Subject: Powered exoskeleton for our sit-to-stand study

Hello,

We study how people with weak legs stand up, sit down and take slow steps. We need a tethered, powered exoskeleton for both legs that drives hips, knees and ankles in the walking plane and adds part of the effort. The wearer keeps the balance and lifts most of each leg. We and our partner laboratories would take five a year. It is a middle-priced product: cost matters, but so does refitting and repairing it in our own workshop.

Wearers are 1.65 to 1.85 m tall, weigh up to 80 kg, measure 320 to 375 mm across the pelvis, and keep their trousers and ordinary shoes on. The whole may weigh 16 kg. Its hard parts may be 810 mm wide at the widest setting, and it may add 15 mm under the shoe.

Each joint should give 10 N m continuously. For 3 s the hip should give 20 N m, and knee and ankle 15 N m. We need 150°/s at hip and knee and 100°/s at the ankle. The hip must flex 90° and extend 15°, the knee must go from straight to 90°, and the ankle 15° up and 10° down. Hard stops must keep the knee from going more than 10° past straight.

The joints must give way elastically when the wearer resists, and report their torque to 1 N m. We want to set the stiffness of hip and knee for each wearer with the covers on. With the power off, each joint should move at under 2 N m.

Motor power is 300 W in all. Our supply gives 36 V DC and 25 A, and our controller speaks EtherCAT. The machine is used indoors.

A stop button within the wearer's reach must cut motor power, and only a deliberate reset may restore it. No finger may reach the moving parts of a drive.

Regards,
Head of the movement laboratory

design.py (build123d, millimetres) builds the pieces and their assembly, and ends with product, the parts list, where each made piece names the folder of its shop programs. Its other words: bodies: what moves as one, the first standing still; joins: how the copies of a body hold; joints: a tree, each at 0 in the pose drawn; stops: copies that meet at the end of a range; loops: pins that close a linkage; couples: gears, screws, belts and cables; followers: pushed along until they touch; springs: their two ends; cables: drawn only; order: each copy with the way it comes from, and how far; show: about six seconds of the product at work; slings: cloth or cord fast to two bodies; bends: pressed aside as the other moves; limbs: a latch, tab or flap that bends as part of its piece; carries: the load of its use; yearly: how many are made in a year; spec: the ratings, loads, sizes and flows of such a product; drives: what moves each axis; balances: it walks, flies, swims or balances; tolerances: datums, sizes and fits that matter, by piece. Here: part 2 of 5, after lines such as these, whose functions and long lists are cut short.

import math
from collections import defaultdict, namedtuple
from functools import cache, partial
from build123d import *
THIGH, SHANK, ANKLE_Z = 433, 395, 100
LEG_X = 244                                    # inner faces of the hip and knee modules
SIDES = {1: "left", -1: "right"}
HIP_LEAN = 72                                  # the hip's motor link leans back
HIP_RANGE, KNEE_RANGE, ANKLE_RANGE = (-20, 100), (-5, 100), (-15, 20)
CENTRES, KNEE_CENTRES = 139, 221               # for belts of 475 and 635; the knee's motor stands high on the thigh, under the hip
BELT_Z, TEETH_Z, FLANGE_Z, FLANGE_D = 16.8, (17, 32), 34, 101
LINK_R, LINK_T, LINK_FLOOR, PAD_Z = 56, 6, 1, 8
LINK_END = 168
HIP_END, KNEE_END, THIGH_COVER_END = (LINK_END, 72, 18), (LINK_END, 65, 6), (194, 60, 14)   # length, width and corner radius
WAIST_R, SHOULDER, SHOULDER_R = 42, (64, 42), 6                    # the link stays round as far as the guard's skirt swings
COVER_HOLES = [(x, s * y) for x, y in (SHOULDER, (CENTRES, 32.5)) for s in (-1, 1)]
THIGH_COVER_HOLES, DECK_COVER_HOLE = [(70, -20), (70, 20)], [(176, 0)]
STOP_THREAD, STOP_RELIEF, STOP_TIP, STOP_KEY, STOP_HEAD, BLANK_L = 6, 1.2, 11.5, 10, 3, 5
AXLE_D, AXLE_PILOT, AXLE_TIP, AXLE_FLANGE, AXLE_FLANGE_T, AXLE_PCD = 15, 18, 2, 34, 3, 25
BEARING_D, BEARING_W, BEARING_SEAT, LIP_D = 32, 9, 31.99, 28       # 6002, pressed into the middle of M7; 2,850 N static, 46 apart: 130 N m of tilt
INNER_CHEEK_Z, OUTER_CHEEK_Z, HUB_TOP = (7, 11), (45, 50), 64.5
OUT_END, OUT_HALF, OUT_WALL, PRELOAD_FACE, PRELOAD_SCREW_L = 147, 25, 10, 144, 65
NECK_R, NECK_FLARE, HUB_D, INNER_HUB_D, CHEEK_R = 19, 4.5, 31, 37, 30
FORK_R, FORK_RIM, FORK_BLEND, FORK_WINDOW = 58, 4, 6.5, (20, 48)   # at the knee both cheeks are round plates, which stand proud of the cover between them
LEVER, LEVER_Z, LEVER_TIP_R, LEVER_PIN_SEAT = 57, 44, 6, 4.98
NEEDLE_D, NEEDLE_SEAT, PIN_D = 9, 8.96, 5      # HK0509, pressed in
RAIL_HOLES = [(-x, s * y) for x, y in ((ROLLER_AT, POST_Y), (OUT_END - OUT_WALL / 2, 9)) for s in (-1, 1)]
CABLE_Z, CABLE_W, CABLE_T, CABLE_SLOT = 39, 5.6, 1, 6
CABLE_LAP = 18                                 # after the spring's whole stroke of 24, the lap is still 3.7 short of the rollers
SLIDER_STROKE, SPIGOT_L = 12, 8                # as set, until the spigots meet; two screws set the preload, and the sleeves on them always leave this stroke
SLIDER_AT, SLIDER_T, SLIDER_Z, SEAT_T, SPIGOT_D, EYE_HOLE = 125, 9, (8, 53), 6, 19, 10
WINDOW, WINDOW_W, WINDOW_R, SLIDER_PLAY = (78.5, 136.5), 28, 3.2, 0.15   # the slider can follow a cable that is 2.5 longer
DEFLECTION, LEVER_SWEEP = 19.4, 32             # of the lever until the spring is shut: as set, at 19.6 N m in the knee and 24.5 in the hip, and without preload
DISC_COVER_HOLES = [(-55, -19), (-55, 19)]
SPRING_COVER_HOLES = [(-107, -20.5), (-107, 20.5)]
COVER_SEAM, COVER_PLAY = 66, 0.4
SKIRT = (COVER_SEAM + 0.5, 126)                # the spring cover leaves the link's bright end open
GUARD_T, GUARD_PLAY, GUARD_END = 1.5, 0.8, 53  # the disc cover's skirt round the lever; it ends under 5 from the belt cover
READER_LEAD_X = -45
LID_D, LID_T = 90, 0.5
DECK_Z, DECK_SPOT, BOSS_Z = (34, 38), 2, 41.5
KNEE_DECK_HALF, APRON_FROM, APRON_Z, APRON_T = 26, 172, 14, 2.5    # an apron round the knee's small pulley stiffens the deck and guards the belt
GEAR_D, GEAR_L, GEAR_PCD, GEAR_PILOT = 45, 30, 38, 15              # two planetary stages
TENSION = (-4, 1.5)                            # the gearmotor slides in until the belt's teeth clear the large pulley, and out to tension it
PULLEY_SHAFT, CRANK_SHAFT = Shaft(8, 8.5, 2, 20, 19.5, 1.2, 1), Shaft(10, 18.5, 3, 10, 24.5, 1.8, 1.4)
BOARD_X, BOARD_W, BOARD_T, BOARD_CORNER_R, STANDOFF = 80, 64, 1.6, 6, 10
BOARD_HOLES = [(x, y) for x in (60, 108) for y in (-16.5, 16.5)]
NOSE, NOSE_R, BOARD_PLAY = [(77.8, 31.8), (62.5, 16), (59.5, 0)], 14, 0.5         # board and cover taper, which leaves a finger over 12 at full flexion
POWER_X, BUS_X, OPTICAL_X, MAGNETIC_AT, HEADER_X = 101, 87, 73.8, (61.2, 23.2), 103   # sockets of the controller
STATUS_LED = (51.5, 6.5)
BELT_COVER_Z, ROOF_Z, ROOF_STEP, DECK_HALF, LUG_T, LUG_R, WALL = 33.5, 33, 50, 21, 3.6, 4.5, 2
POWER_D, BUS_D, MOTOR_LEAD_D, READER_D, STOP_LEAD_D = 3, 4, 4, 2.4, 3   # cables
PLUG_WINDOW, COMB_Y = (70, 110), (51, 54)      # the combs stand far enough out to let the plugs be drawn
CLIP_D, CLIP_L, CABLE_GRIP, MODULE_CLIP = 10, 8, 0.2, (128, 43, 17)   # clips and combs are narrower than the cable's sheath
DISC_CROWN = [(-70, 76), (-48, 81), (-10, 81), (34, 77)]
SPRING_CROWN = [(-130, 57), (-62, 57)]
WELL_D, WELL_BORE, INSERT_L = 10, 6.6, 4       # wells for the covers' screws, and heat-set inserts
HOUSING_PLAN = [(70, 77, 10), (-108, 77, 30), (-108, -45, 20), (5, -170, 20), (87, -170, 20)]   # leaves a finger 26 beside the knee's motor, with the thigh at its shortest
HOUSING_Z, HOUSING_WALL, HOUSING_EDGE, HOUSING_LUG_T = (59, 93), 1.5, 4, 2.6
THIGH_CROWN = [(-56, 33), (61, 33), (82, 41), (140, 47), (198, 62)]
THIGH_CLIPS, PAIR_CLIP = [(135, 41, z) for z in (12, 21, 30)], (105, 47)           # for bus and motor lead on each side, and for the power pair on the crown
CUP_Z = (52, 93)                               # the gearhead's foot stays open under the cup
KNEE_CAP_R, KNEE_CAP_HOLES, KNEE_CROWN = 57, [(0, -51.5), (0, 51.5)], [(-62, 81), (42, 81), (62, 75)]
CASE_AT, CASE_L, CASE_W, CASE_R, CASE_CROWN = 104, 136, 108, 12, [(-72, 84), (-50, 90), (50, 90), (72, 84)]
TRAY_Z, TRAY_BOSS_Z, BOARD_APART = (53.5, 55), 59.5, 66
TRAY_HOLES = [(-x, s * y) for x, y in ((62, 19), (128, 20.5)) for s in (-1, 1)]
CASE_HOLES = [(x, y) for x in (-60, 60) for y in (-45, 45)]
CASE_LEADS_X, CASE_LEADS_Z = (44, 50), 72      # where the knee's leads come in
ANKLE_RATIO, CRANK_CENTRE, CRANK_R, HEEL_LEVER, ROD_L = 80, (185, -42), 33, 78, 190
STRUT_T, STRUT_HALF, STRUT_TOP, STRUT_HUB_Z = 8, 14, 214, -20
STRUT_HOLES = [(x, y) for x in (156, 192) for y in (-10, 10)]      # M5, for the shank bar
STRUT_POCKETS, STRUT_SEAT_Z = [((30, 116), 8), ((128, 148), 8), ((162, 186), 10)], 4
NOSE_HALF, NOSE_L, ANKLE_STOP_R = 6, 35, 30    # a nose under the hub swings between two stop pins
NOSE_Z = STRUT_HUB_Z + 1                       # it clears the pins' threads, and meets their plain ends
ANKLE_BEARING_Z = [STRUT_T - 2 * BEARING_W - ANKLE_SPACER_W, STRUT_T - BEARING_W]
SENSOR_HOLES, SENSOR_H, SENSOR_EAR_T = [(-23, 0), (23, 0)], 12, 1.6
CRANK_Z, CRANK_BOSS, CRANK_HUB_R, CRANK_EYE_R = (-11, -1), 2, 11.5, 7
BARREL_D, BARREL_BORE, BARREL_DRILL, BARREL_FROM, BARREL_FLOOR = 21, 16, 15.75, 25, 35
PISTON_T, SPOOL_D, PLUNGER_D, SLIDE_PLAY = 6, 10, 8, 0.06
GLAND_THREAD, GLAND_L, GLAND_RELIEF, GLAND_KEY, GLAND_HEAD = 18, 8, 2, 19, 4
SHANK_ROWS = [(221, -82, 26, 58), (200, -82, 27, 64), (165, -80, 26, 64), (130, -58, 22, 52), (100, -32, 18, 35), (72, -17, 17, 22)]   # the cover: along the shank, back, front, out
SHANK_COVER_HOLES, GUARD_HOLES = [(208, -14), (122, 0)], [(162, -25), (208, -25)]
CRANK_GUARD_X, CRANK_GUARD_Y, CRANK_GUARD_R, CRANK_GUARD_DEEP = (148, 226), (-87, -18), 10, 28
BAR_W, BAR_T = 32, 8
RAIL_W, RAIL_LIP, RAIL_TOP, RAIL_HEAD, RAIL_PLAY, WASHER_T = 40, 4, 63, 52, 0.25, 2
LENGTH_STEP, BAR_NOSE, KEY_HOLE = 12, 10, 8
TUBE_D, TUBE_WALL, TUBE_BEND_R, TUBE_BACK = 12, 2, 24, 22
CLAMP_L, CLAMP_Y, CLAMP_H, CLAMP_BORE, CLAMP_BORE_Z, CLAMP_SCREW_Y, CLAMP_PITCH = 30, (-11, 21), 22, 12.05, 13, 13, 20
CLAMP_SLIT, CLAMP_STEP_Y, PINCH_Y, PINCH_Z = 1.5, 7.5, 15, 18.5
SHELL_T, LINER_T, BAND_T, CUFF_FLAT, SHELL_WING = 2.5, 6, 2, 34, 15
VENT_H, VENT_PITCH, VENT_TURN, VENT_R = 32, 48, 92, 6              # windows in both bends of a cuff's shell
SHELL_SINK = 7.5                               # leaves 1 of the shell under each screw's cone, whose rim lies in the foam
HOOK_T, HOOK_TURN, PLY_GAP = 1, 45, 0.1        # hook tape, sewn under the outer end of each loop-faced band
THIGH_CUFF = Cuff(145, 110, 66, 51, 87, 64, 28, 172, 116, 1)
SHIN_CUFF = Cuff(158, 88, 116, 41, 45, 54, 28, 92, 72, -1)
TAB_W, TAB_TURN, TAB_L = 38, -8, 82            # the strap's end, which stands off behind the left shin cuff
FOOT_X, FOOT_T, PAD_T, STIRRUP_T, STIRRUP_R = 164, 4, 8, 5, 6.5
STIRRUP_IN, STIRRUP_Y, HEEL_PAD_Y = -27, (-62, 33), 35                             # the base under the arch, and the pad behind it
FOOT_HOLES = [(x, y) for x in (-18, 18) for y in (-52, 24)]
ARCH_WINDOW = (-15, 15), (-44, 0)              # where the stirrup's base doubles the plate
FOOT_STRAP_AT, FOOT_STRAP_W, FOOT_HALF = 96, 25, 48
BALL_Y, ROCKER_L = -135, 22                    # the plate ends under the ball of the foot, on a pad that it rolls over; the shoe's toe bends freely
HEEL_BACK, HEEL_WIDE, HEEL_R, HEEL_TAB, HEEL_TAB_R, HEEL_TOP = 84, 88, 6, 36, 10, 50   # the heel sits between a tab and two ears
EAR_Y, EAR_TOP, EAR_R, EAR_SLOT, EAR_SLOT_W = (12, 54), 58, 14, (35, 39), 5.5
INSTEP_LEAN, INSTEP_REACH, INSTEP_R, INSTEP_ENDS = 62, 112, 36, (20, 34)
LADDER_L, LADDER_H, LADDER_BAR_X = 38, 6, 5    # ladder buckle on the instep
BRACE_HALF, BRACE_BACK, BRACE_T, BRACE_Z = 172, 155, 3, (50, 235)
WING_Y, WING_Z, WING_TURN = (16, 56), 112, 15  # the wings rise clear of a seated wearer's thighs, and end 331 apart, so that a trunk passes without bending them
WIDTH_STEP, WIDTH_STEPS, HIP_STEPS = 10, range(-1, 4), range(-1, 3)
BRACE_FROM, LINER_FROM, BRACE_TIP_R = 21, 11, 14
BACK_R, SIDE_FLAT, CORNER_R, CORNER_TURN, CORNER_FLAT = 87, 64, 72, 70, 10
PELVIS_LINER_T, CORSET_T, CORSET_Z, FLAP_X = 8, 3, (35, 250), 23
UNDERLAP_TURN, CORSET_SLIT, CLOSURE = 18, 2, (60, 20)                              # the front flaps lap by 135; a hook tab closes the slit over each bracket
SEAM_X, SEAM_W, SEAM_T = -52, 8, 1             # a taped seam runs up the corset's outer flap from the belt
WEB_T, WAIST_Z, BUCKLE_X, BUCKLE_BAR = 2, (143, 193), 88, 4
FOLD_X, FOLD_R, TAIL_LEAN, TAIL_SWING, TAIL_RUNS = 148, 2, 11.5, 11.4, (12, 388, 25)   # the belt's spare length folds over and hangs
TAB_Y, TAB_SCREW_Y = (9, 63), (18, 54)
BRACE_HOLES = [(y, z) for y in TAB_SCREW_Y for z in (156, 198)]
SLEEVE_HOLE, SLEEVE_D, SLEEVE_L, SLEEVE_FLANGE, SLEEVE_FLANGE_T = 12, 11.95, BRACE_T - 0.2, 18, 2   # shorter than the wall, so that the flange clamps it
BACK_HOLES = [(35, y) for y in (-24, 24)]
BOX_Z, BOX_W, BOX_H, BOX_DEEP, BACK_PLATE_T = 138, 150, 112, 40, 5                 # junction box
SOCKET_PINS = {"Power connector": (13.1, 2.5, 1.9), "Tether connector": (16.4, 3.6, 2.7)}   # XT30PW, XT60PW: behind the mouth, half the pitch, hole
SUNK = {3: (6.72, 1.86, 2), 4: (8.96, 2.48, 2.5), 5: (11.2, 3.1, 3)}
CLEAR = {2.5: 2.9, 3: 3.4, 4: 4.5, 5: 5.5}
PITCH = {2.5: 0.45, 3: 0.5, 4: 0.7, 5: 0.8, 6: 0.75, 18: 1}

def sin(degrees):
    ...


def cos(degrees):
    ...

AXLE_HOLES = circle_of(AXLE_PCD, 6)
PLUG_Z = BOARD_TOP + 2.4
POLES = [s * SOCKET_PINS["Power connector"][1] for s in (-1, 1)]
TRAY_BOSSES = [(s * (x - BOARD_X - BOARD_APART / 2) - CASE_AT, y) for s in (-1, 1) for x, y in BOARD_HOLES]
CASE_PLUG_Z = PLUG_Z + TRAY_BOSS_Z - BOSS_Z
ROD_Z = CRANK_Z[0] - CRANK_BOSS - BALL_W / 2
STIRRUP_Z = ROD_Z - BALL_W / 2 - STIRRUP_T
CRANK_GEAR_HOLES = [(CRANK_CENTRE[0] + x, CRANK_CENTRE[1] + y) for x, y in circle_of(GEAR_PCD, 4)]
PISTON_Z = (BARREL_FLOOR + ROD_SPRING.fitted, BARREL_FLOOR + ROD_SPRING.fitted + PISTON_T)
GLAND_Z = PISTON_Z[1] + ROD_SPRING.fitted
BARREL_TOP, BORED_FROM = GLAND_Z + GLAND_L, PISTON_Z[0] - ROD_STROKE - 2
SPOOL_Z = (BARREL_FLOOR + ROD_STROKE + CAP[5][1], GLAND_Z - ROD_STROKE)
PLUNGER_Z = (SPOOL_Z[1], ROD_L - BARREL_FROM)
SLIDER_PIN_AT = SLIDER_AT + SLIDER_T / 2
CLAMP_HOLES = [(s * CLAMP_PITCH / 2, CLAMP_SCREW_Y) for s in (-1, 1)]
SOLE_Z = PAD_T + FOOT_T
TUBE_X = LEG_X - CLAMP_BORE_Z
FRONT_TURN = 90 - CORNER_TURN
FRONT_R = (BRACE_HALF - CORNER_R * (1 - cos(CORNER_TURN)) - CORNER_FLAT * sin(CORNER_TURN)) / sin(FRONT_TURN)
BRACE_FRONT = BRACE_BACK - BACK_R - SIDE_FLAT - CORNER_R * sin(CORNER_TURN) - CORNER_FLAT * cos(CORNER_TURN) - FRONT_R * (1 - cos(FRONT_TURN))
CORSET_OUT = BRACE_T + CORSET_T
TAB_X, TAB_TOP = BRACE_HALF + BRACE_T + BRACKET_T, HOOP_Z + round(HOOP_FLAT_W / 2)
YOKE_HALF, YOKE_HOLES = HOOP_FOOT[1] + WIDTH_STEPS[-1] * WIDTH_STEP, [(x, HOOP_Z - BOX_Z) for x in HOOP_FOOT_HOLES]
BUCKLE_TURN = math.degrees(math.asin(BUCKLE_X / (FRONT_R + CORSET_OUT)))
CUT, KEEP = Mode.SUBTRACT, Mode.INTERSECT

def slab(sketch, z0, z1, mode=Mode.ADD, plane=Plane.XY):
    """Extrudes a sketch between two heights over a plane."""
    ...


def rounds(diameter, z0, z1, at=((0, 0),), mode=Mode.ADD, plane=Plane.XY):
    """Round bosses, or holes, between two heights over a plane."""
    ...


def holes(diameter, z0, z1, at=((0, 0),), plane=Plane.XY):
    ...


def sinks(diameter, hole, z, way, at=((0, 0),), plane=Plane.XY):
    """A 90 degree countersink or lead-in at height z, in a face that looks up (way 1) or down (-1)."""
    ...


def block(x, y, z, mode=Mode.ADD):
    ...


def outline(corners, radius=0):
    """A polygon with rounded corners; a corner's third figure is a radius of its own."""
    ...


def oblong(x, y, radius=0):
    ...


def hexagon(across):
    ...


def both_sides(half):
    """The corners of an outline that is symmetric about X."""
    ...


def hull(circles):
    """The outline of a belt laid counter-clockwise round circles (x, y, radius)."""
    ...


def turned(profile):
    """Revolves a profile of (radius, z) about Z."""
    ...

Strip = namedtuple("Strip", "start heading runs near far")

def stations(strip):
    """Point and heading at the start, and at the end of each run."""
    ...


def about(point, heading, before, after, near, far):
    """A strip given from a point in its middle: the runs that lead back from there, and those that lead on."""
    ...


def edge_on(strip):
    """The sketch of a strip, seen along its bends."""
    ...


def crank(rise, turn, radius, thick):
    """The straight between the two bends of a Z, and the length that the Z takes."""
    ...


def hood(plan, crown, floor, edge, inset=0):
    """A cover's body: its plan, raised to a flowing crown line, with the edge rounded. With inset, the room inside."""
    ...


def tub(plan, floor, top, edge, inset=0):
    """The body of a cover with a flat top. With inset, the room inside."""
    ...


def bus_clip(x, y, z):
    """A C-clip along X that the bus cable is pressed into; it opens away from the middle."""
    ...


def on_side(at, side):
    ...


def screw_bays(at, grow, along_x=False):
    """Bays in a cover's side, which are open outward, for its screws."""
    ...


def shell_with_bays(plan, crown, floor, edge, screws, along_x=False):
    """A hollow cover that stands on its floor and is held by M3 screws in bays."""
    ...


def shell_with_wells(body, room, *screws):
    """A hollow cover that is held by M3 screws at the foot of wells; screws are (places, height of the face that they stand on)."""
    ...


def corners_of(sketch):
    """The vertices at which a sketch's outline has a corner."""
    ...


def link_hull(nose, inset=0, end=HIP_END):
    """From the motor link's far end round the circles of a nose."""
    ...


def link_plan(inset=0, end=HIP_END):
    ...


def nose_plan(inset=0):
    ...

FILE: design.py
def make_slider():  # Z runs along the spring, Y along the axle; its tongues run in the windows of both cheeks
    half, low, top = WINDOW_W / 2 - SLIDER_PLAY, SLIDER_Z[0] - CABLE_Z, SLIDER_Z[1] - CABLE_Z
    with BuildPart() as slider:
        block((-half, half), (low, top), (-SLIDER_T, 0))
        fillet(slider.edges().filter_by(Axis.Y).group_by(Axis.Z)[0], WINDOW_R)
        block((-half - 1.5, half + 1.5), (INNER_CHEEK_Z[1] + SLIDER_PLAY - CABLE_Z, OUTER_CHEEK_Z[0] - SLIDER_PLAY - CABLE_Z), (-SLIDER_T, 0))
        rounds(SPIGOT_D, 0, SPIGOT_L)
        holes(EYE_HOLE, -SLIDER_T, SPIGOT_L)
        holes(PIN_D, -top, -low, [(0, -SLIDER_T / 2)], Plane.XZ)
    return slider.part


def flat_cable_strip():
    """A loop of woven tape with an eye at each end. Its ends lap next to the slider's eye, where all three plies are sewn through; only two plies reach the rollers."""
    eye, waist, turn, gap = PIN_D / 2 + 0.05, 6, 20, 0.05
    flank = (eye * cos(turn) - gap - waist * (1 - cos(turn))) / sin(turn)
    reach = waist * sin(turn) + flank * cos(turn) + eye * sin(turn)
    run, higher = SLIDER_PIN_AT - LEVER - 2 * reach, (CABLE_T + 2 * gap) / sin(turn)
    loop = lambda back: [(waist, -turn), flank, (eye, 180 + 2 * turn), back, (waist, -turn)]
    return Strip((reach - SLIDER_PIN_AT, -gap), 0, [run, *loop(flank), run, *loop(flank - higher), higher * cos(turn) + CABLE_LAP], 0, CABLE_T)


def make_flat_cable():
    with BuildPart() as cable:
        slab(edge_on(flat_cable_strip()), CABLE_Z - CABLE_W / 2, CABLE_Z + CABLE_W / 2)
    return cable.part


def make_belt_cover():
    (x0, x1), (comb, out), top = PLUG_WINDOW, COMB_Y, PLUG_Z + 3
    cables = [(OPTICAL_X, READER_D), (BUS_X, BUS_D), *[(POWER_X + pole, POWER_D) for pole in POLES]]
    with BuildPart() as cover:
        slab(link_plan(), LINK_T, BELT_COVER_Z)
        slab(oblong((x0 + 0.5, x1 - 0.5), (-out, out), 2), BELT_COVER_Z - 3, top)  # a trough on each side, with a comb that the cables are pressed into
        block((x0 + 2.5, x1 - 2.5), (-comb, comb), (BELT_COVER_Z, top), CUT)
        for x, d in cables:
            holes(d - CABLE_GRIP, -out, out, [(x, PLUG_Z)], Plane.XZ)
            block((x - 0.4 * d, x + 0.4 * d), (-out, out), (PLUG_Z, top), CUT)
        slab(link_plan(WALL), LINK_T, TEETH_Z[1], CUT)
        slab(link_plan(WALL) & oblong((x0, LINK_END), (-LINK_R, LINK_R)), TEETH_Z[1], top, CUT)
        holes(FLANGE_D + 2, LINK_T, BELT_COVER_Z)
        block((-LINK_R, 53), (-LINK_R - 1, LINK_R + 1), (LINK_T, INNER_CHEEK_Z[1] + 1), CUT)  # the inner cheek swings here
        block((-LINK_R, ROOF_STEP), (-LINK_R - 1, LINK_R + 1), (ROOF_Z, BELT_COVER_Z), CUT)  # and the lever in its guard here
        block((ROOF_STEP, x0), (-DECK_HALF - 0.5, DECK_HALF + 0.5), (TEETH_Z[1], BELT_COVER_Z), CUT)  # it goes on over the motor deck
        rounds(9.5, LINK_T, BELT_COVER_Z, COVER_HOLES)
        holes(CLEAR[3], LINK_T, BELT_COVER_Z, COVER_HOLES)
        for s in SIDES:
            bus_clip(*on_side(MODULE_CLIP, s))
    return cover.part


def make_hip_housing(side):
    """A flat-sided box that stands upright beside the hip. A wall inside it goes round motor and boards, and is screwed down on the belt cover."""
    (x, y), (rim, top), lug = SHOULDER, HOUSING_Z, BELT_COVER_Z + HOUSING_LUG_T
    plan = outline(HOUSING_PLAN).rotate(Axis.Z, HIP_LEAN)
    with BuildSketch() as room:
        add(nose_plan(HOUSING_WALL))
        add(screw_bays(COVER_HOLES, HOUSING_WALL), mode=CUT)
    with BuildPart() as wall:
        slab(nose_plan(), BELT_COVER_Z, top - HOUSING_WALL)
        slab(screw_bays(COVER_HOLES, 0), lug, top, CUT)
        for s in SIDES:
            slab(hull([(x, s * y, LUG_R), (x + 1, s * (y - 4), LUG_R)]), BELT_COVER_Z, lug)
        slab(room.sketch, BELT_COVER_Z, top, CUT)
        holes(CLEAR[3], BELT_COVER_Z, lug, COVER_HOLES)
        holes(FLANGE_D + 2, BELT_COVER_Z, FLANGE_Z + 1)
        slab(oblong(PLUG_WINDOW, (0, PLUG_Z + 5), 2), -LINK_R, LINK_R, CUT, Plane.XZ)  # it lifts off with the plugs in place
    with BuildPart() as housing:
        add(tub(plan, rim, top, HOUSING_EDGE))
        add(tub(plan, rim, top, HOUSING_EDGE, HOUSING_WALL), mode=CUT)
        add(wall.part)
        holes(WELL_BORE, rim, top, COVER_HOLES)
        holes(WELL_BORE, top - HOUSING_WALL, top, [STATUS_LED])
        with BuildSketch(Plane.XY.offset(top)):  # vents over the motor
            with Locations((CENTRES, 0)), GridLocations(6, 0, 5, 1):
                SlotOverall(34, 2.5, rotation=90)
        extrude(amount=-HOUSING_WALL, mode=CUT)
        if side < 0:
            mirror(about=Plane.XZ, mode=Mode.REPLACE)
    return housing.part


def motor_cup(inset=0):
    """Over the bell of the knee's motor, with room to tension the belt."""
    return tub(hull([(KNEE_CENTRES + x, 0, GEAR_D / 2 + BOARD_PLAY + WALL) for x in TENSION]), *CUP_Z, 4, inset)


def make_thigh_cover(side):
    """Lies over the knee's belt. It tapers from a cup over the motor down to a band round the pulley, which runs between the plates of the fork."""
    plan, (x, z) = link_hull([(*SHOULDER, SHOULDER_R), (0, 0, WAIST_R)], 0, THIGH_COVER_END), PAIR_CLIP
    shapes = []
    for inset in (0, WALL):
        with BuildPart() as shape:
            add(hood(plan, THIGH_CROWN, LINK_T, 5, inset))
            block((-LINK_R, FORK_R + inset), (-LINK_R, LINK_R), (0, 100), CUT)
            slab(link_plan(inset, THIGH_COVER_END) & oblong((-FORK_R, FORK_R + inset), (-FORK_R, FORK_R)), LINK_T - inset, ROOF_Z - inset / 2)
        shapes.append(shape.part)
    with BuildPart() as cover:
        add([shell_with_wells(*shapes, (THIGH_COVER_HOLES, LINK_T), (DECK_COVER_HOLE, DECK_Z[1])), motor_cup()])
        add(motor_cup(WALL), mode=CUT)
        holes(FLANGE_D + 2, LINK_T, ROOF_Z)
        holes(2 * FORK_R + 2, LINK_T, INNER_CHEEK_Z[1] + 1)  # the inner cheek turns here
        block((LINK_END, KNEE_CENTRES), (-KNEE_DECK_HALF - COVER_PLAY, KNEE_DECK_HALF + COVER_PLAY), (LINK_T, DECK_Z[1]), CUT)  # it goes on over the motor deck
        for span, top in (((84, 90), 14), ((KNEE_CENTRES - 16.5, KNEE_CENTRES + 14), MOTOR_Z + 11)):  # for the readhead's lead and the motor's plug
            slab(oblong(span, (0, top), 2), 0, LINK_R, CUT, Plane.XZ)
        for at in THIGH_CLIPS:
            bus_clip(*on_side(at, -1))
        slab(oblong((-7, 7), (z - 4.5, z + 2.5), 1), x - CLIP_L / 2, x + CLIP_L / 2, plane=Plane.YZ)
        for pole in POLES:
            holes(POWER_D - CABLE_GRIP, x - CLIP_L, x + CLIP_L, [(pole, z)], Plane.YZ)
            block((x - CLIP_L, x + CLIP_L), (pole - 0.4 * POWER_D, pole + 0.4 * POWER_D), (z, z + 3), CUT)
        if side < 0:
            mirror(about=Plane.XZ, mode=Mode.REPLACE)
    return cover.part


def make_knee_housing():
    """Stands outboard of the fork, over the outer bearing and the optical encoder, and is open toward the board case."""
    floor = OUTER_CHEEK_Z[1]
    with BuildSketch() as plan:
        Circle(KNEE_CAP_R)
    with BuildPart() as housing:
        add(shell_with_wells(*[hood(plan.sketch, KNEE_CROWN, floor, 6, inset) for inset in (0, WALL)], (KNEE_CAP_HOLES, floor)))
        block((-FORK_R, CASE_L / 2 - CASE_AT + COVER_PLAY), (-FORK_R, FORK_R), (floor, 100), CUT)
    return housing.part


def case_plan():
    return oblong((-CASE_L / 2, CASE_L / 2), (-CASE_W / 2, CASE_W / 2), CASE_R)


def make_board_tray():  # its feet hold it clear of the slider's tongue
    (low, top), cheek, corners = TRAY_Z, OUTER_CHEEK_Z[1], [(x - CASE_AT, y) for x, y in CASE_HOLES]
    with BuildPart() as tray:
        slab(Pos(-CASE_AT, 0) * case_plan(), low, top)
        for x, y in corners[:2]:
            slab(oblong((x, corners[2][0]), (y - 1, y + 1)), top - INSERT_L, low)
        for x in (corners[0][0], corners[2][0]):
            slab(oblong((x - 1, x + 1), (corners[0][1], corners[1][1])), top - INSERT_L, low)
        rounds(WELL_D, cheek, top, TRAY_HOLES)
        rounds(7.5, top, TRAY_BOSS_Z, TRAY_BOSSES)
        rounds(9, top - INSERT_L - 0.5, top, corners)
        holes(WELL_BORE, cheek + LUG_T, top, TRAY_HOLES)
        holes(CLEAR[3], cheek, top, TRAY_HOLES)
        holes(3.5, top, TRAY_BOSS_Z, TRAY_BOSSES)
        holes(4, cheek, top, corners)
    return tray.part


def make_board_case():
    """Slots in its back wall (-Y) slide over the cables and hold them; on the right leg it is turned end for end."""
    floor, socket = TRAY_Z[1], lambda x: x - BOARD_X - BOARD_APART / 2
    slots = [(socket(BUS_X), BUS_D, CASE_PLUG_Z), (socket(POWER_X), POWER_D + 2 * POLES[1], CASE_PLUG_Z),
             (sum(CASE_LEADS_X) / 2, MOTOR_LEAD_D + CASE_LEADS_X[1] - CASE_LEADS_X[0], CASE_LEADS_Z)]
    with BuildPart() as case:
        add(shell_with_wells(*[hood(case_plan(), CASE_CROWN, floor, 7, inset) for inset in (0, HOUSING_WALL)], (CASE_HOLES, floor)))
        for s in (-1, 1):
            for x, d, z in slots:
                slab(oblong((s * x - d / 2, s * x + d / 2), (floor - 3, z + d / 2 + 0.5), 1), CASE_W / 2 - 3, CASE_W, CUT, Plane.XZ)
        slab(oblong((-36, 36), (floor - 3, 76), 2), -CASE_L, CASE_L, CUT, Plane.YZ)  # for cooling air, and the lead from the knee's housing
        holes(3, CASE_LEADS_Z, 100, [(s * socket(STATUS_LED[0]), s * STATUS_LED[1]) for s in (-1, 1)])
    return case.part


def brim_half(r):
    """Half the width of the outer cheek, so far from the axle."""
    return CHEEK_R - (CHEEK_R - OUT_HALF - 0.5) * r / (OUT_END - 2)


def guard_plan(grow):
    """Round the outer cheek, as far as the seam between its two covers."""
    grow += COVER_PLAY
    return hull([(0, 0, CHEEK_R + grow), (-OUT_END, 0, brim_half(OUT_END) + grow)]) & oblong((-COVER_SEAM, LINK_R), (-LINK_R, LINK_R))


def sweep_plan(grow):
    """All that the lever passes over."""
    grow += GUARD_PLAY
    angles = [LEVER_SWEEP * k / 4 for k in (4, 3, 0, -3, -4)]
    return hull([(0, 0, HUB_D / 2 + grow), *[(-LEVER * cos(a), LEVER * sin(a), LEVER_TIP_R + grow) for a in angles]])


def make_disc_cover():
    """Its skirt comes down to the pulley's lid all round and swells over the lever's sweep, so that no finger reaches the lever."""
    floor, roof, out = OUTER_CHEEK_Z[1], LEVER_Z + GUARD_PLAY, COVER_PLAY + GUARD_T + 0.2
    corner = (7 - COVER_SEAM, brim_half(COVER_SEAM - 7) + out - 7, 7)
    with BuildPart() as cover:
        slab(guard_plan(2 * GUARD_T), INNER_CHEEK_Z[1], floor)
        block((-GUARD_END, LINK_R), (-LINK_R, LINK_R), (INNER_CHEEK_Z[1], floor), CUT)
        slab(guard_plan(GUARD_T), FLANGE_Z, floor)
        slab(sweep_plan(GUARD_T), FLANGE_Z, roof + GUARD_T)
        slab(sweep_plan(0), FLANGE_Z - GUARD_PLAY, roof, CUT)
        slab(guard_plan(0), INNER_CHEEK_Z[1], floor, CUT)
        holes(FLANGE_D + 2, FLANGE_Z, FLANGE_Z + LID_T + GUARD_PLAY)
        add(shell_with_bays(hull([(0, 0, CHEEK_R + out), corner, on_side(corner, -1)]), DISC_CROWN, floor, 5, DISC_COVER_HOLES))
        slab(oblong((READER_LEAD_X - 3, READER_LEAD_X + 10), (HUB_TOP + 1.5, HUB_TOP + 7.5), 1), -LINK_R, -20, CUT, Plane.XZ)  # the reader's lead and its plug pass here
    return cover.part


def make_spring_cover():
    """Its skirts shut both sides of the output link against fingers, from the lever's sweep to the slider."""
    floor = OUTER_CHEEK_Z[1]
    edge = lambda span, wall, s=1: [(-r, s * (brim_half(r) + COVER_PLAY + wall)) for r in span]
    plan = outline(both_sides(edge(SKIRT, WALL + 0.2)), 4)
    with BuildPart() as cover:
        for s in (-1, 1):
            slab(outline(edge(SKIRT, 0, s) + edge(SKIRT[::-1], WALL, s), 0.8), INNER_CHEEK_Z[1], floor)
        add(shell_with_bays(plan, SPRING_CROWN, floor, 3, SPRING_COVER_HOLES))
        block((-OUT_END, 2 * SLIDER_STROKE - SLIDER_AT), (-WINDOW_W / 2 - 0.5, WINDOW_W / 2 + 0.5), (floor, SLIDER_Z[1] + 1), CUT)  # the slider's tongue runs here
    return cover.part


def socket_pins(piece, x, y, turn):
    """The two pins of a power socket whose mouth stands at a point of a board's edge."""
    deep, half, _ = SOCKET_PINS[piece]
    return [(x + s * half * cos(turn) + deep * sin(turn), y + s * half * sin(turn) - deep * cos(turn)) for s in (1, -1)]


def controller_plan():
    with BuildSketch() as sketch:
        add(oblong((-BOARD_W, BOARD_W / 2), (-BOARD_W / 2, BOARD_W / 2), BOARD_CORNER_R))
        with Locations((-BOARD_X, 0)):
            add(nose_plan(WALL + BOARD_PLAY), mode=KEEP)
    return sketch.sketch


def make_controller_board():
    with BuildPart() as board:
        slab(controller_plan(), 0, BOARD_T)
        holes(2.7, 0, BOARD_T, [(x - BOARD_X, y) for x, y in BOARD_HOLES])
        for s in (-1, 1):
            holes(SOCKET_PINS["Power connector"][2], 0, BOARD_T, socket_pins("Power connector", POWER_X - BOARD_X, s * BOARD_W / 2, 90 - 90 * s))
    return board.part


# ================================================================ Limbs, cuffs and feet
def support_holes(limb, sides=SIDES):
    return sorted({(-tube - below * y, x) for tube, below in map(limb.tubes.get, sides) for x, y in CLAMP_HOLES})


def lock_holes(limb):
    return [(-r, 0) for r in limb.locks]


def make_rail(limb):
    """The outer half of a length adjuster: a channel on the output link's inner cheek."""
    top = INNER_CHEEK_Z[0]
    with BuildPart() as rail:
        slab(outline(both_sides([(-RAIL_TOP, RAIL_HEAD / 2, 6), (-80, RAIL_HEAD / 2, 12), (-94, RAIL_W / 2, 12), (-limb.rail_end, RAIL_W / 2, 1)])), -RAIL_LIP, top)
        block((-limb.rail_end, 0), (-BAR_W / 2 - RAIL_PLAY, BAR_W / 2 + RAIL_PLAY), (-RAIL_LIP, 0), CUT)
        block((-limb.lips, 0), (-RAIL_HEAD, RAIL_HEAD), (-RAIL_LIP, 0), CUT)
        for near, far in limb.windows:
            slab(oblong((-far, -near), (-11, 11), 8), 0, top, CUT)
        holes(CLEAR[5], 0, top, RAIL_HOLES)
        sinks(SUNK[5][0], CLEAR[5], 0, -1, RAIL_HOLES)
        holes(CLEAR[4], 0, top, support_holes(limb))
        sinks(SUNK[4][0], CLEAR[4], top, 1, support_holes(limb))
        holes(5, 0, top, lock_holes(limb))
    return rail.part


def bar_holes(limb):
    """For the screws of the link below, at each step of length."""
    return sorted({(x - limb.length - k * LENGTH_STEP, y) for k in limb.steps for x, y in limb.screws})


def make_bar(limb):
    """The inner half of a length adjuster: a slotted bar on the knee's motor link, or on the ankle's strut."""
    with BuildPart() as bar:
        slab(oblong((bar_holes(limb)[0][0] - BAR_NOSE, BAR_NOSE - limb.slot[0]), (-BAR_W / 2, BAR_W / 2), 3), -BAR_T, 0)
        with BuildSketch():
            with Locations((-sum(limb.slot) / 2, 0)):
                SlotCenterToCenter(limb.slot[1] - limb.slot[0], 6)
        extrude(amount=-BAR_T, mode=CUT)
        holes(CLEAR[5], -BAR_T, 0, bar_holes(limb))
    return bar.part


def strut_plan():
    """Wide under the gearmotor, and slim from there to the ankle."""
    back = CRANK_CENTRE[1] - GEAR_D / 2 - 2.5
    return outline([(0, STRUT_HALF, 0), (110, STRUT_HALF, 60), (145, BAR_W / 2 + 1, 60), (STRUT_TOP, BAR_W / 2 + 1, 6), (STRUT_TOP, back, 22),
                    (164, back, 22), (140, -STRUT_HALF, 30), (0, -STRUT_HALF, 0)])


def hub_plan(*more):
    with BuildSketch() as sketch:
        Circle(NECK_R)
        add([oblong((-NOSE_L, 0), (-NOSE_HALF, NOSE_HALF), 2), *more])
        fillet(corners_of(sketch), 6.2)
    return sketch.sketch


def make_ankle_strut(side):
    with BuildPart() as strut:
        slab(hub_plan(strut_plan()), 0, STRUT_T)
        slab(hub_plan(), NOSE_Z, 0)
        rounds(2 * NECK_R, STRUT_HUB_Z, NOSE_Z)
        for span, half in STRUT_POCKETS:
            slab(oblong(span, (-half, half), 6.5), 0, STRUT_T - 2, CUT)
        holes(GEAR_D + 1, 0, STRUT_SEAT_Z, [CRANK_CENTRE])
        holes(BEARING_SEAT, ANKLE_BEARING_Z[0], STRUT_T)
        sinks(BEARING_D + 1, BEARING_SEAT, STRUT_T, 1)
        holes(LIP_D, STRUT_HUB_Z, 0)
        holes(GEAR_PILOT + 0.05, 0, STRUT_T, [CRANK_CENTRE])
        holes(CLEAR[3], 0, STRUT_T, CRANK_GEAR_HOLES)
        sinks(SUNK[3][0], CLEAR[3], STRUT_SEAT_Z, -1, CRANK_GEAR_HOLES)
        holes(5, 0, STRUT_T, STRUT_HOLES)
        holes(3, 0, STRUT_T, SHANK_COVER_HOLES + GUARD_HOLES)
        holes(2.5, STRUT_T - 5.5, STRUT_T, SENSOR_HOLES)
        holes(2.05, STRUT_T - 6.5, STRUT_T, SENSOR_HOLES)
        if side < 0:
            mirror(about=Plane.XZ, mode=Mode.REPLACE)
    return strut.part


def shank_body(inset=0):
    """Lofted through the cover's rows; with inset, the room inside."""
    ends = {SHANK_ROWS[0][0]: -inset, SHANK_ROWS[-1][0]: inset}
    sections = []
    for x, back, front, out in SHANK_ROWS:
        r, low = (out - STRUT_T) / 5 + 5 - inset, COVER_PLAY - inset
        top = out - 1.15 * inset
        sections.append(Plane.YZ.offset(x + ends.get(x, 0)) * outline([(back + 1.3 * inset, low, 0), (front - inset, low, 0), (front - inset, top, r), (back + 1.3 * inset, top, r)]))
    with BuildPart() as body:
        loft(sections)
    return body.part


def make_shank_cover(side):
    """Goes over the ankle's motor, and tapers down to the strut."""
    top = SHANK_ROWS[0][0]
    with BuildPart() as cover:
        add(shell_with_wells(shank_body(), shank_body(HOUSING_WALL), (SHANK_COVER_HOLES, STRUT_T)))
        block((0, SHANK_ROWS[-2][0]), (-STRUT_HALF - COVER_PLAY, STRUT_HALF + COVER_PLAY), (0, STRUT_T), CUT)
        slab(oblong((3, 21), (35, 49), 3), top - 4, top + 1, CUT, Plane.YZ)  # for the motor's leads and their plugs
        if side < 0:
            mirror(about=Plane.XZ, mode=Mode.REPLACE)
    return cover.part

def make_crank_guard(side):  # keeps the trouser leg from the crank; Z runs inward
    plan = oblong(CRANK_GUARD_X, CRANK_GUARD_Y, CRANK_GUARD_R)
    with BuildPart() as guard:
        add(shell_with_wells(*[tub(plan, 0, CRANK_GUARD_DEEP, 6, inset) for inset in (0, HOUSING_WALL)], (GUARD_HOLES, 0)))
        slab(oblong((CRANK_GUARD_Y[0] + 3, CRANK_CENTRE[1] - 4), (-5, 7 - ROD_Z), 3), CRANK_GUARD_X[0] - 1, CRANK_GUARD_X[0] + CRANK_GUARD_R, CUT, Plane.YZ)  # the rod leaves here
        if side > 0:
            mirror(about=Plane.XZ, mode=Mode.REPLACE)
    return guard.part


def make_crank():  # its arm lies along -X, and its key and set screw opposite
    (low, top), shaft, eye = CRANK_Z, CRANK_SHAFT, [(-CRANK_R, 0)]
    with BuildPart() as arm:
        slab(hull([(0, 0, CRANK_HUB_R), (-CRANK_R, 0, CRANK_EYE_R)]), low, top)
        rounds(9, low - CRANK_BOSS, low, eye)
        holes(shaft.d + 0.02, low, top)
        sinks(shaft.d + 1, shaft.d + 0.02, top, 1)
        block((0, shaft.d / 2 + shaft.keyway), (-shaft.key / 2, shaft.key / 2), CRANK_Z, CUT)
        holes(5, low - CRANK_BOSS, top, eye)
        holes(4, shaft.d / 2, CRANK_HUB_R, [(0, sum(CRANK_Z) / 2)], Plane.YZ)
    return arm.part


# The sprung rod: Z runs from the pin at the heel up to the crank's.
def make_rod_barrel():
    with BuildPart() as barrel:
        r = BARREL_D / 2
        turned([(0, BARREL_FROM), (r - 5, BARREL_FROM), (r, BARREL_FROM + 5), (r, BARREL_TOP - 0.5), (r - 0.5, BARREL_TOP), (0, BARREL_TOP)])
        holes(BARREL_DRILL, BARREL_FLOOR, BARREL_TOP)
        holes(BARREL_BORE, BORED_FROM, BARREL_TOP)
        holes(GLAND_THREAD - PITCH[GLAND_THREAD], GLAND_Z - 4, BARREL_TOP)
        holes(GLAND_THREAD, GLAND_Z - 2, BARREL_TOP)
        holes(5, BARREL_FROM, BARREL_FLOOR)
    return barrel.part


def make_rod_gland():
    crest, root, flat = GLAND_THREAD / 2, GLAND_THREAD / 2 - 0.8, GLAND_KEY / 2
    with BuildPart() as gland:
        turned([(0, GLAND_Z), (root, GLAND_Z), (crest, GLAND_Z + 0.8), (crest, BARREL_TOP - GLAND_RELIEF), (root, BARREL_TOP - GLAND_RELIEF), (root, BARREL_TOP),
                (flat + 2, BARREL_TOP), (flat + 2, BARREL_TOP + GLAND_HEAD), (0, BARREL_TOP + GLAND_HEAD)])
        slab(hexagon(GLAND_KEY), GLAND_Z, BARREL_TOP + GLAND_HEAD, KEEP)
        holes(PLUNGER_D, GLAND_Z, BARREL_TOP + GLAND_HEAD)
        sinks(PLUNGER_D + 0.6, PLUNGER_D, GLAND_Z, -1)
    return gland.part


def make_rod_piston():  # its spool guides both springs, and ends the stroke
    with BuildPart() as piston:
        rounds(SPOOL_D, *SPOOL_Z)
        rounds(BARREL_BORE - 2 * SLIDE_PLAY, *PISTON_Z)
        chamfer(piston.edges().filter_by(GeomType.CIRCLE).group_by(SortBy.RADIUS)[-1], 0.3)
        holes(5.1, *SPOOL_Z)
    return piston.part


def make_rod_plunger():
    low, top = PLUNGER_Z
    with BuildPart() as plunger:
        rounds(PLUNGER_D - SLIDE_PLAY, low, top)
        chamfer(plunger.edges().filter_by(GeomType.CIRCLE), 0.3)
        for d, deep in ((5, 13), (4.2, 16)):
            holes(d, low, low + deep)
            holes(d, top - deep, top)
    return plunger.part


def make_tube_clamp():
    with BuildPart() as clamp:
        slab(oblong((-CLAMP_L / 2, CLAMP_L / 2), CLAMP_Y, 3), 0, CLAMP_H)
        block((-CLAMP_L, CLAMP_L), (CLAMP_STEP_Y, CLAMP_Y[1]), (PINCH_Z, CLAMP_H), CUT)  # behind a cuff, a spanner comes at the screw from the side
        holes(CLAMP_BORE, -CLAMP_L / 2, CLAMP_L / 2, [(0, CLAMP_BORE_Z)], Plane.YZ)
        for way in (-1, 1):
            sinks(TUBE_D + 1, CLAMP_BORE, way * CLAMP_L / 2, way, [(0, CLAMP_BORE_Z)], Plane.YZ)
        block((-CLAMP_L, CLAMP_L), (0, CLAMP_Y[1]), (CLAMP_BORE_Z - CLAMP_SLIT / 2, CLAMP_BORE_Z + CLAMP_SLIT / 2), CUT)
        holes(5, 0, CLAMP_BORE_Z, [(0, PINCH_Y)])
        holes(CLEAR[5], CLAMP_BORE_Z, CLAMP_H, [(0, PINCH_Y)])
        holes(4, 0, 8.5, CLAMP_HOLES)
        holes(3.3, 0, 10, CLAMP_HOLES)
    return clamp.part


def make_cuff_tube(cuff):
    """Runs forward (+X) from its clamp on the rail, then across the leg (+Y)."""
    with BuildPart() as tube:
        with BuildLine() as path:
            FilletPolyline((-TUBE_BACK, 0), (cuff.ahead, 0), (cuff.ahead, TUBE_X - cuff.tube_end), radius=TUBE_BEND_R)
        with BuildSketch(Plane.YZ.offset(-TUBE_BACK)):
            Circle(TUBE_D / 2)
            Circle(TUBE_D / 2 - TUBE_WALL, mode=CUT)
        sweep(path=path.line)
    return tube.part


# Cuffs: the origin lies inside the shell's flat front, +X is outward, +Y backward, Z along the leg.
def shell_strip(cuff, near=0, far=SHELL_T, wings=(SHELL_WING, SHELL_WING)):
    return about((0, 0), 0, [CUFF_FLAT / 2, (cuff.inner_r, 90), wings[0]], [CUFF_FLAT / 2, (cuff.outer_r, 90), wings[1]], near, far)


def liner_strip(cuff):
    return shell_strip(cuff, -LINER_T, 0, (SHELL_WING + 6, SHELL_WING + 6 + cuff.inner_r - cuff.outer_r))


def clamp_height(cuff, limb, side):
    """Where the screws of the tube clamp lie on a cuff."""
    return side * (cuff.mid - limb.tubes[side][0] - cuff.screws * CLAMP_SCREW_Y)


def shell_holes(cuff, limb):
    return sorted({(x, clamp_height(cuff, limb, side)) for side in SIDES for x, _ in CLAMP_HOLES})


def round_ends(part, radius):
    """Rounds the four corners at the open ends of a cuff's shell or liner."""
    wings = part.edges().filter_by(Axis.X).group_by(Axis.X)
    fillet([edge for k in (0, -1) for edge in wings[k].group_by(Axis.Y)[-1]], radius)


def shell_vent(cuff, bend):
    """What a window takes out of one bend of a shell."""
    shell = shell_strip(cuff)
    radius, turn = shell.runs[bend]
    x, y, heading = stations(shell._replace(runs=[*shell.runs[:bend], (radius, turn / 2)]))[-1]
    half = [(radius, VENT_TURN / 2)]
    with BuildPart() as vent:
        slab(edge_on(about((x, y), heading, half, half, -1, SHELL_T + 1)), -VENT_H / 2, VENT_H / 2)
        fillet(vent.edges().sort_by(SortBy.LENGTH)[:4], VENT_R)
    return vent.part


def make_cuff_shell(cuff, limb):
    vents = [shell_vent(cuff, bend) for bend in (1, 3)]
    with BuildPart() as shell:
        slab(edge_on(shell_strip(cuff)), 2 - cuff.high / 2, cuff.high / 2 - 2)
        round_ends(shell, 14)
        rows = cuff.high // VENT_PITCH
        with Locations(*[(0, 0, (k - (rows - 1) / 2) * VENT_PITCH) for k in range(rows)]):
            add(vents, mode=CUT)
        holes(CLEAR[4], 0, SHELL_T, shell_holes(cuff, limb), Plane.XZ)
        sinks(SHELL_SINK, CLEAR[4], 0, -1, shell_holes(cuff, limb), Plane.XZ)
    return shell.part


def make_cuff_liner(cuff):
    with BuildPart() as liner:
        slab(edge_on(liner_strip(cuff)), -cuff.high / 2 - 2, cuff.high / 2 + 2)
        round_ends(liner, 18)
    return liner.part


def band_strip(cuff, side):
    """Goes round the shell and the back of the leg. The inner end runs on under the outer one, so that the cuff opens by 75 in girth. The left thigh band's end stands off."""
    ply = BAND_T + HOOK_T + PLY_GAP
    across = CUFF_FLAT + cuff.inner_r + cuff.outer_r + ply - 2 * cuff.back_r
    flap = [(SHELL_T + BAND_T + 8, -70), 36] * (side > 0 and cuff is THIGH_CUFF)
    return about((0, 0), 0, [CUFF_FLAT / 2, (cuff.inner_r, 90), cuff.lap, (cuff.back_r - ply, 90), 12],
                 [CUFF_FLAT / 2, (cuff.outer_r, 90), cuff.inner_r - cuff.outer_r + cuff.lap, (cuff.back_r, 90), across, (cuff.back_r, 90), cuff.lap, *flap], SHELL_T, SHELL_T + BAND_T)


def hook_strip(band, turn=HOOK_TURN):
    """Lies under a band's last straight and so many degrees of the bend before it."""
    *runs, (radius, angle), end = band.runs
    x, y, heading = stations(band._replace(runs=[*runs, (radius, angle - turn)]))[-1]
    return Strip((x, y), heading, [(radius, turn), end], band.near - HOOK_T, band.near)


def make_cuff_hooks(cuff):
    with BuildPart() as hooks:
        slab(edge_on(hook_strip(band_strip(cuff, -1))), -25, 25)
    return hooks.part


def make_cuff_band(cuff, limb, side):
    window = sorted(clamp_height(cuff, limb, side) + side * cuff.screws * (CLAMP_SCREW_Y - y) for y in (CLAMP_Y[0] - 1.5, CLAMP_Y[1] + 1))
    with BuildPart() as band:
        slab(edge_on(band_strip(cuff, side)), -cuff.high / 2, cuff.high / 2)
        slab(oblong((-CLAMP_L / 2 - 1, CLAMP_L / 2 + 1), window, 3), 0, 10, CUT, Plane.XZ)
    return band.part


def cuff_tab_strip():
    """Sewn on across the back of the shin band, from where it stands off inward."""
    band = band_strip(SHIN_CUFF, 1)
    x, y, heading = stations(band)[-4]
    return Strip((x, y), heading, [band.runs[-3], (SHIN_CUFF.back_r, TAB_TURN), TAB_L], band.far, band.far + WEB_T)


def make_shank_cuff_tab():
    with BuildPart() as tab:
        slab(edge_on(cuff_tab_strip()), SHIN_CUFF.high / 2 - TAB_W, SHIN_CUFF.high / 2)
    return tab.part


# Feet: the origin lies on the floor under the wearer's ankle.
def sole_plan(inset=0):
    heel = HEEL_WIDE / 2 - HEEL_R - 2
    half = [(HEEL_BACK - HEEL_R - 4, heel, 14), (0, heel, 100), (-70, FOOT_HALF, 100), (BALL_Y, FOOT_HALF, 14)]
    plan = outline([(y, x, r) for x, y, r in both_sides(half)])
    return Face(plan.wire().offset_2d(-inset)) if inset else plan


def heel_strip():
    return Strip((0, SOLE_Z), 0, [HEEL_BACK - HEEL_R, (HEEL_R, 90), HEEL_TOP - SOLE_Z - HEEL_R], 0, FOOT_T)


def ears_strip():
    runs = [HEEL_WIDE / 2 - HEEL_R, (HEEL_R, 90), EAR_TOP - SOLE_Z - HEEL_R]
    return about((0, SOLE_Z), 0, runs, runs, 0, FOOT_T)


def make_foot_plate():
    notch = FOOT_STRAP_W / 2 + 2
    with BuildPart() as plate:
        slab(edge_on(heel_strip()), -HEEL_TAB / 2, HEEL_TAB / 2, plane=Plane.YZ)
        fillet(plate.edges().filter_by(Axis.Y).group_by(Axis.Z)[-1], HEEL_TAB_R)
        slab(edge_on(ears_strip()), -EAR_Y[1], -EAR_Y[0], plane=Plane.XZ)
        fillet(plate.edges().filter_by(Axis.X).group_by(Axis.Z)[-1], EAR_R)
        slab(sole_plan(), PAD_T, SOLE_Z)
        with BuildSketch(Plane.YZ):
            with Locations(EAR_SLOT):
                SlotCenterToCenter(FOOT_STRAP_W, EAR_SLOT_W, rotation=INSTEP_LEAN)
        extrude(amount=HEEL_WIDE, both=True, mode=CUT)
        for s in (-1, 1):
            slab(oblong((s * (FOOT_HALF - 3), s * 60), (-FOOT_STRAP_AT - notch, -FOOT_STRAP_AT + notch), 2), PAD_T, SOLE_Z, CUT)
        slab(oblong(*ARCH_WINDOW, 10), PAD_T, SOLE_Z, CUT)
        holes(CLEAR[3], PAD_T, SOLE_Z, FOOT_HOLES)
        sinks(SUNK[3][0], CLEAR[3], SOLE_Z, 1, FOOT_HOLES)
    return plate.part


def make_heel_pad():
    with BuildPart() as pad:
        slab(sole_plan(2), 0, PAD_T)
        block((-60, 60), (HEEL_PAD_Y, HEEL_BACK), (0, PAD_T), KEEP)
    return pad.part


def make_toe_pad():
    with BuildPart() as pad:
        slab(sole_plan(2), 0, PAD_T)
        block((-60, 60), (BALL_Y, BALL_Y + ROCKER_L), (0, PAD_T), KEEP)
    return pad.part


def foot_strap_strip():
    """Round plate and forefoot; its ends lap over the whole top."""
    half, ply, wall, r = FOOT_HALF - 1.5, WEB_T + HOOK_T + PLY_GAP, 38, 30
    top = 2 * (half - r) - ply
    return about((0, PAD_T), 0, [half - 2, (2, 90), wall, (r, 90), top, (r, 90), 3], [half - 2, (2, 90), wall, (r + ply, 90), top, (r + ply, 90), 30], 0, WEB_T)


def make_webbing(strip):
    with BuildPart() as strap:
        slab(edge_on(strip), -FOOT_STRAP_W / 2, FOOT_STRAP_W / 2, plane=Plane.XZ)
    return strap.part


def instep_strip():
    """Pulls the heel down and back. Both ends turn out through the slots of the ears and come back to the buckle; one is sewn round its bar, the other drawn tight."""
    half, hang, turn, r = HEEL_WIDE / 2 - WEB_T - PLY_GAP / 2, EAR_SLOT_W / 2, 30, 4
    bight, ear = FOOT_T + PLY_GAP, 26
    wall, top = INSTEP_REACH - INSTEP_R - hang, half - INSTEP_R
    slope, length = crank(FOOT_T, turn, r, WEB_T)
    runs = [top, (INSTEP_R, -90), wall, (WEB_T + bight / 2, 180), ear, (r + WEB_T, turn), slope, (r, -turn), wall - ear - length,
            (INSTEP_R + 2 * WEB_T + PLY_GAP, 90), top - LADDER_BAR_X, (BUCKLE_BAR / 2 + 0.05, -203)]
    return about((0, INSTEP_REACH), 0, *[[*runs, end] for end in INSTEP_ENDS], -WEB_T, 0)


def handed(strip, side):
    """The strip, or for the right side its mirror image."""
    if side > 0:
        return strip
    return Strip((-strip.start[0], strip.start[1]), 180 - strip.heading, [(r[0], -r[1]) if isinstance(r, tuple) else r for r in strip.runs], -strip.far, -strip.near)


STIRRUP_X = LEG_X + STIRRUP_Z - FOOT_X
NOSE_LEAD = math.degrees(math.asin((NOSE_HALF + PIN_D / 2) / ANKLE_STOP_R))
ANKLE_STOPS = [(ANKLE_STOP_R * sin(a), ANKLE_Z - ANKLE_STOP_R * cos(a)) for a in (ANKLE_RANGE[0] - NOSE_LEAD, ANKLE_RANGE[1] + NOSE_LEAD)]
STIRRUP_HOLES = [(y, ANKLE_Z + x) for x, y in AXLE_HOLES]


def stirrup_strip():
    return Strip((STIRRUP_IN, PAD_T), 0, [STIRRUP_X - STIRRUP_R - STIRRUP_IN, (STIRRUP_R, 90), 115], 0, STIRRUP_T)


def make_stirrup(side):
    """Rises beside the shoe to the ankle's axle. Its lever reaches back from there"""
    front, back = STIRRUP_Y
    tip = HEEL_LEVER + 10
    with BuildPart() as stirrup:
        slab(edge_on(stirrup_strip()), -160, 160, plane=Plane.XZ)
        slab(outline([(back, 0, 0), (back, 24, 20), (24, 50, 40), (34, ANKLE_Z - 20, 16), (tip, ANKLE_Z - 8, 8), (tip, ANKLE_Z + 8, 8), (-20, ANKLE_Z + 23, 19),
                      (-28, 48, 40), (front, 21, 8), (front, 0, 0)]), -40, 80, KEEP, Plane.YZ)
        slab(oblong((-12, 30), (front + 22, back - 16), 10), 0, PAD_T, CUT)
        for d, at in ((AXLE_PILOT, [(0, ANKLE_Z)]), (3, STIRRUP_HOLES), (STOP_THREAD, ANKLE_STOPS), (CLEAR[5], [(HEEL_LEVER, ANKLE_Z)])):
            holes(d, 0, 80, at, Plane.YZ)
        sinks(SUNK[5][0], CLEAR[5], STIRRUP_X, -1, [(HEEL_LEVER, ANKLE_Z)], Plane.YZ)
        holes(3, 0, PAD_T, FOOT_HOLES)
        if side < 0:
            mirror(about=Plane.YZ, mode=Mode.REPLACE)
    return stirrup.part


# ================================================================ Pelvis
def waist_runs(front, longer=0, start=0):
    """From a place on the back round one side, and so many degrees along the belly."""
    return [BRACE_HALF - BACK_R - start, (BACK_R, 90), SIDE_FLAT + longer, (CORNER_R, CORNER_TURN), CORNER_FLAT, (FRONT_R, front), 6]


def brace_strip(side, start=BRACE_FROM, near=0, far=BRACE_T):
    return handed(Strip((-start, BRACE_BACK), 180, [*waist_runs(0, start=start)[:3], (CORNER_R, WING_TURN), BRACE_TIP_R + 1], near, far), -side)


def brace_liner_strip(side):
    return brace_strip(side, LINER_FROM, -PELVIS_LINER_T, 0)


def half_brace(strip, grow):
    """High at the back, with a narrower wing at the side and round corners."""
    low, wing, top = BRACE_Z[0] - grow, WING_Z - grow, BRACE_Z[1] + grow
    front, back = (y - grow / 2 for y in WING_Y)
    with BuildPart() as half:
        slab(edge_on(strip), low, top)
        slab(outline([(170, low, 0), (170, top + 1, 0), (-110, top + 1, 0), (-110, wing, 0), (front, wing), (back, low)], 15), -200, 200, KEEP, Plane.YZ)
        (x0, y0, _), *_, (x1, y1, _) = stations(strip)
        corners = [(x0, y0, low), (x0, y0, top), (x1, y1, wing), (x1, y1, top)]
        fillet([min(half.edges(), key=lambda edge: (edge.center() - Vector(at)).length) for at in corners], BRACE_TIP_R)
    return half.part


def make_pelvic_brace(side):
    with BuildPart() as brace:
        add(half_brace(brace_strip(side), 0))
        holes(SLEEVE_HOLE, -200, 200, BRACE_HOLES, Plane.YZ)
        holes(SLEEVE_HOLE, -200, -BRACE_BACK, [(side * x, BOX_Z + y) for x, y in BACK_HOLES], Plane.XZ)
    return brace.part


def make_brace_sleeve():  # keeps a screw's cone off the plastic
    with BuildPart() as sleeve:
        rounds(SLEEVE_FLANGE, 0, SLEEVE_FLANGE_T)
        rounds(SLEEVE_D, -SLEEVE_L, 0)
        chamfer(sleeve.edges().sort_by(Axis.Z)[0], 0.3)
        holes(CLEAR[5], -SLEEVE_L, SLEEVE_FLANGE_T)
        sinks(SUNK[5][0], CLEAR[5], SLEEVE_FLANGE_T, 1)
    return sleeve.part


def make_brace_liner(side):
    return half_brace(brace_liner_strip(side), 6)


def corset_strip(side):
    """Each half rides on its half of the brace; the right flap closes over the left one."""
    front, longer = (UNDERLAP_TURN, 0) if side > 0 else (math.degrees((FLAP_X - 6) / FRONT_R), CORSET_T + 0.2)
    return handed(Strip((-BRACE_FROM, BRACE_BACK), 180, waist_runs(FRONT_TURN + front, longer, BRACE_FROM), BRACE_T, CORSET_OUT), -side)


def make_corset(side):
    """It is drawn up between brace and hoop with its slit open, and comes off for washing the same way."""
    middle, bare = sum(TAB_Y) / 2, YOKE_HALF - WIDTH_STEPS[0] * WIDTH_STEP + 1
    with BuildPart() as corset:
        slab(edge_on(corset_strip(side)), *CORSET_Z)
        with BuildSketch(Plane.XZ):  # the lower edge rises over the thighs
            with Locations((0, CORSET_Z[0] + 14 - 800)):
                Circle(800)
        extrude(amount=150, mode=CUT)
        slab(oblong((TAB_Y[0] - 2, TAB_Y[1] + 4), (128, TAB_TOP + 3), 4), -200, 200, CUT, Plane.YZ)  # a window for the bracket, slit to the upper edge
        block((-200, 200), (middle - CORSET_SLIT / 2, middle + CORSET_SLIT / 2), (TAB_TOP, CORSET_Z[1]), CUT)
        slab(oblong((-bare, bare), (BOX_Z - BOX_H / 2 - 1, 2 * CORSET_Z[1]), 14), -200, 0, CUT, Plane.XZ)  # round the back plate
    return corset.part


def make_corset_tab():  # hook tape, sewn on behind the slit
    with BuildPart() as tab:
        with BuildSketch():
            RectangleRounded(*CLOSURE, 3)
        extrude(amount=HOOK_T)
    return tab.part


def make_seam_tape():
    with BuildPart() as tape:
        slab(oblong((-SEAM_W / 2, SEAM_W / 2), (WAIST_Z[1] + 0.5, CORSET_Z[1]), 1), 0, SEAM_T)
    return tape.part


def waist_strap_strip(side):
    """From the side of the corset round the buckle's bar. The right one lies on the outer flap and is sewn back on itself; the left one runs on."""
    flap = (CORSET_T + 0.2) * (side < 0)
    front = FRONT_TURN - side * BUCKLE_TURN - 4
    back = [(CORSET_OUT + WEB_T + BUCKLE_BAR / 2 + 0.05, FRONT_TURN - front - 180), 4] if side > 0 else [(CORSET_OUT + WEB_T + BUCKLE_BAR / 2 + 0.05, -187.5), 75]
    start = (-BRACE_HALF, BRACE_BACK - BACK_R - SIDE_FLAT + 3 - flap)
    return handed(Strip(start, -90, [3, (CORNER_R, CORNER_TURN), CORNER_FLAT, (FRONT_R, front), 4, *back], CORSET_OUT, CORSET_OUT + WEB_T), -side)


def front_plane(x, z):
    """On the corset's front, with Y up and Z outward."""
    r = FRONT_R + CORSET_OUT
    turn = math.degrees(math.asin(x / r))
    return Plane((x, BRACE_FRONT + FRONT_R - r * cos(turn), z), x_dir=(cos(turn), sin(turn), 0), z_dir=(sin(turn), -cos(turn), 0))


def make_waist_strap_right():
    with BuildPart() as strap:
        slab(edge_on(waist_strap_strip(-1)), *WAIST_Z)
    return strap.part


FOLD_SKEW, FOLD_MID_R = (90 + TAIL_LEAN) / 2, FOLD_R + WEB_T / 2
FOLD_LEAD = math.pi * FOLD_MID_R / math.tan(math.radians(FOLD_SKEW))


def fold_plane():
    """Z runs down the slanting crease in the belt's spare length, X away from the corset."""
    y = stations(waist_strap_strip(1))[-1][1] + CORSET_OUT + WEB_T + FOLD_R
    return Plane((FOLD_X, y, sum(WAIST_Z) / 2), x_dir=(0, -1, 0), z_dir=(cos(FOLD_SKEW), 0, -sin(FOLD_SKEW)))


def tail_plane():
    """Where the webbing leaves the crease: X runs down it, Z across it."""
    return Plane(fold_plane().from_local_coords((-FOLD_MID_R, 0, FOLD_LEAD)), x_dir=(-sin(TAIL_LEAN), 0, -cos(TAIL_LEAN)), z_dir=(cos(TAIL_LEAN), 0, -sin(TAIL_LEAN)))


def tail_strip():
    """Hangs down over the left thigh, between the cuff and its tube. Its end is hemmed, so that it stays in the buckle."""
    top, hang, hem = TAIL_RUNS
    return Strip(((WAIST_Z[1] - WAIST_Z[0]) / 2, 0), 0, [top, (40, -TAIL_SWING), hang, (FOLD_MID_R, -188), hem], -WEB_T / 2, WEB_T / 2)


def make_waist_strap_left():
    """One length of webbing: through the buckle, over a slanting crease and down. It lets the belt out by 380."""
    fold, tail, half, x = fold_plane(), tail_plane(), (WAIST_Z[1] - WAIST_Z[0]) / 2, stations(waist_strap_strip(1))[-1][0]
    slant, front = half / math.tan(math.radians(FOLD_SKEW)), FOLD_R - fold.origin.Y
    with BuildPart() as strap:
        slab(edge_on(waist_strap_strip(1)), *WAIST_Z)
        slab(outline([(x, WAIST_Z[0]), (FOLD_X + slant, WAIST_Z[0]), (FOLD_X - slant, WAIST_Z[1]), (x, WAIST_Z[1])]), front, front + WEB_T, plane=Plane.XZ)
        with BuildSketch(*[fold * Pos(0, 0, FOLD_LEAD * turn / 180) * Rot(0, 0, -turn) * Rot(90, 0, 0) for turn in range(0, 181, 15)]):
            with Locations((FOLD_MID_R, 0)):
                Rectangle(WEB_T, 2 * half / sin(FOLD_SKEW))
        loft()
        slab(outline([(slant, half), (-slant, -half), (half, -half), (half, half)]), -WEB_T / 2, WEB_T / 2, plane=Plane(tail.origin, tail.x_dir, -tail.y_dir))
        slab(edge_on(tail_strip()), -half, half, plane=tail)
    return strap.part


def make_pull_tab():
    with BuildPart() as tab:
        slab(oblong((-21, 21), (-92, 0), 3), 0, WEB_T)
    return tab.part
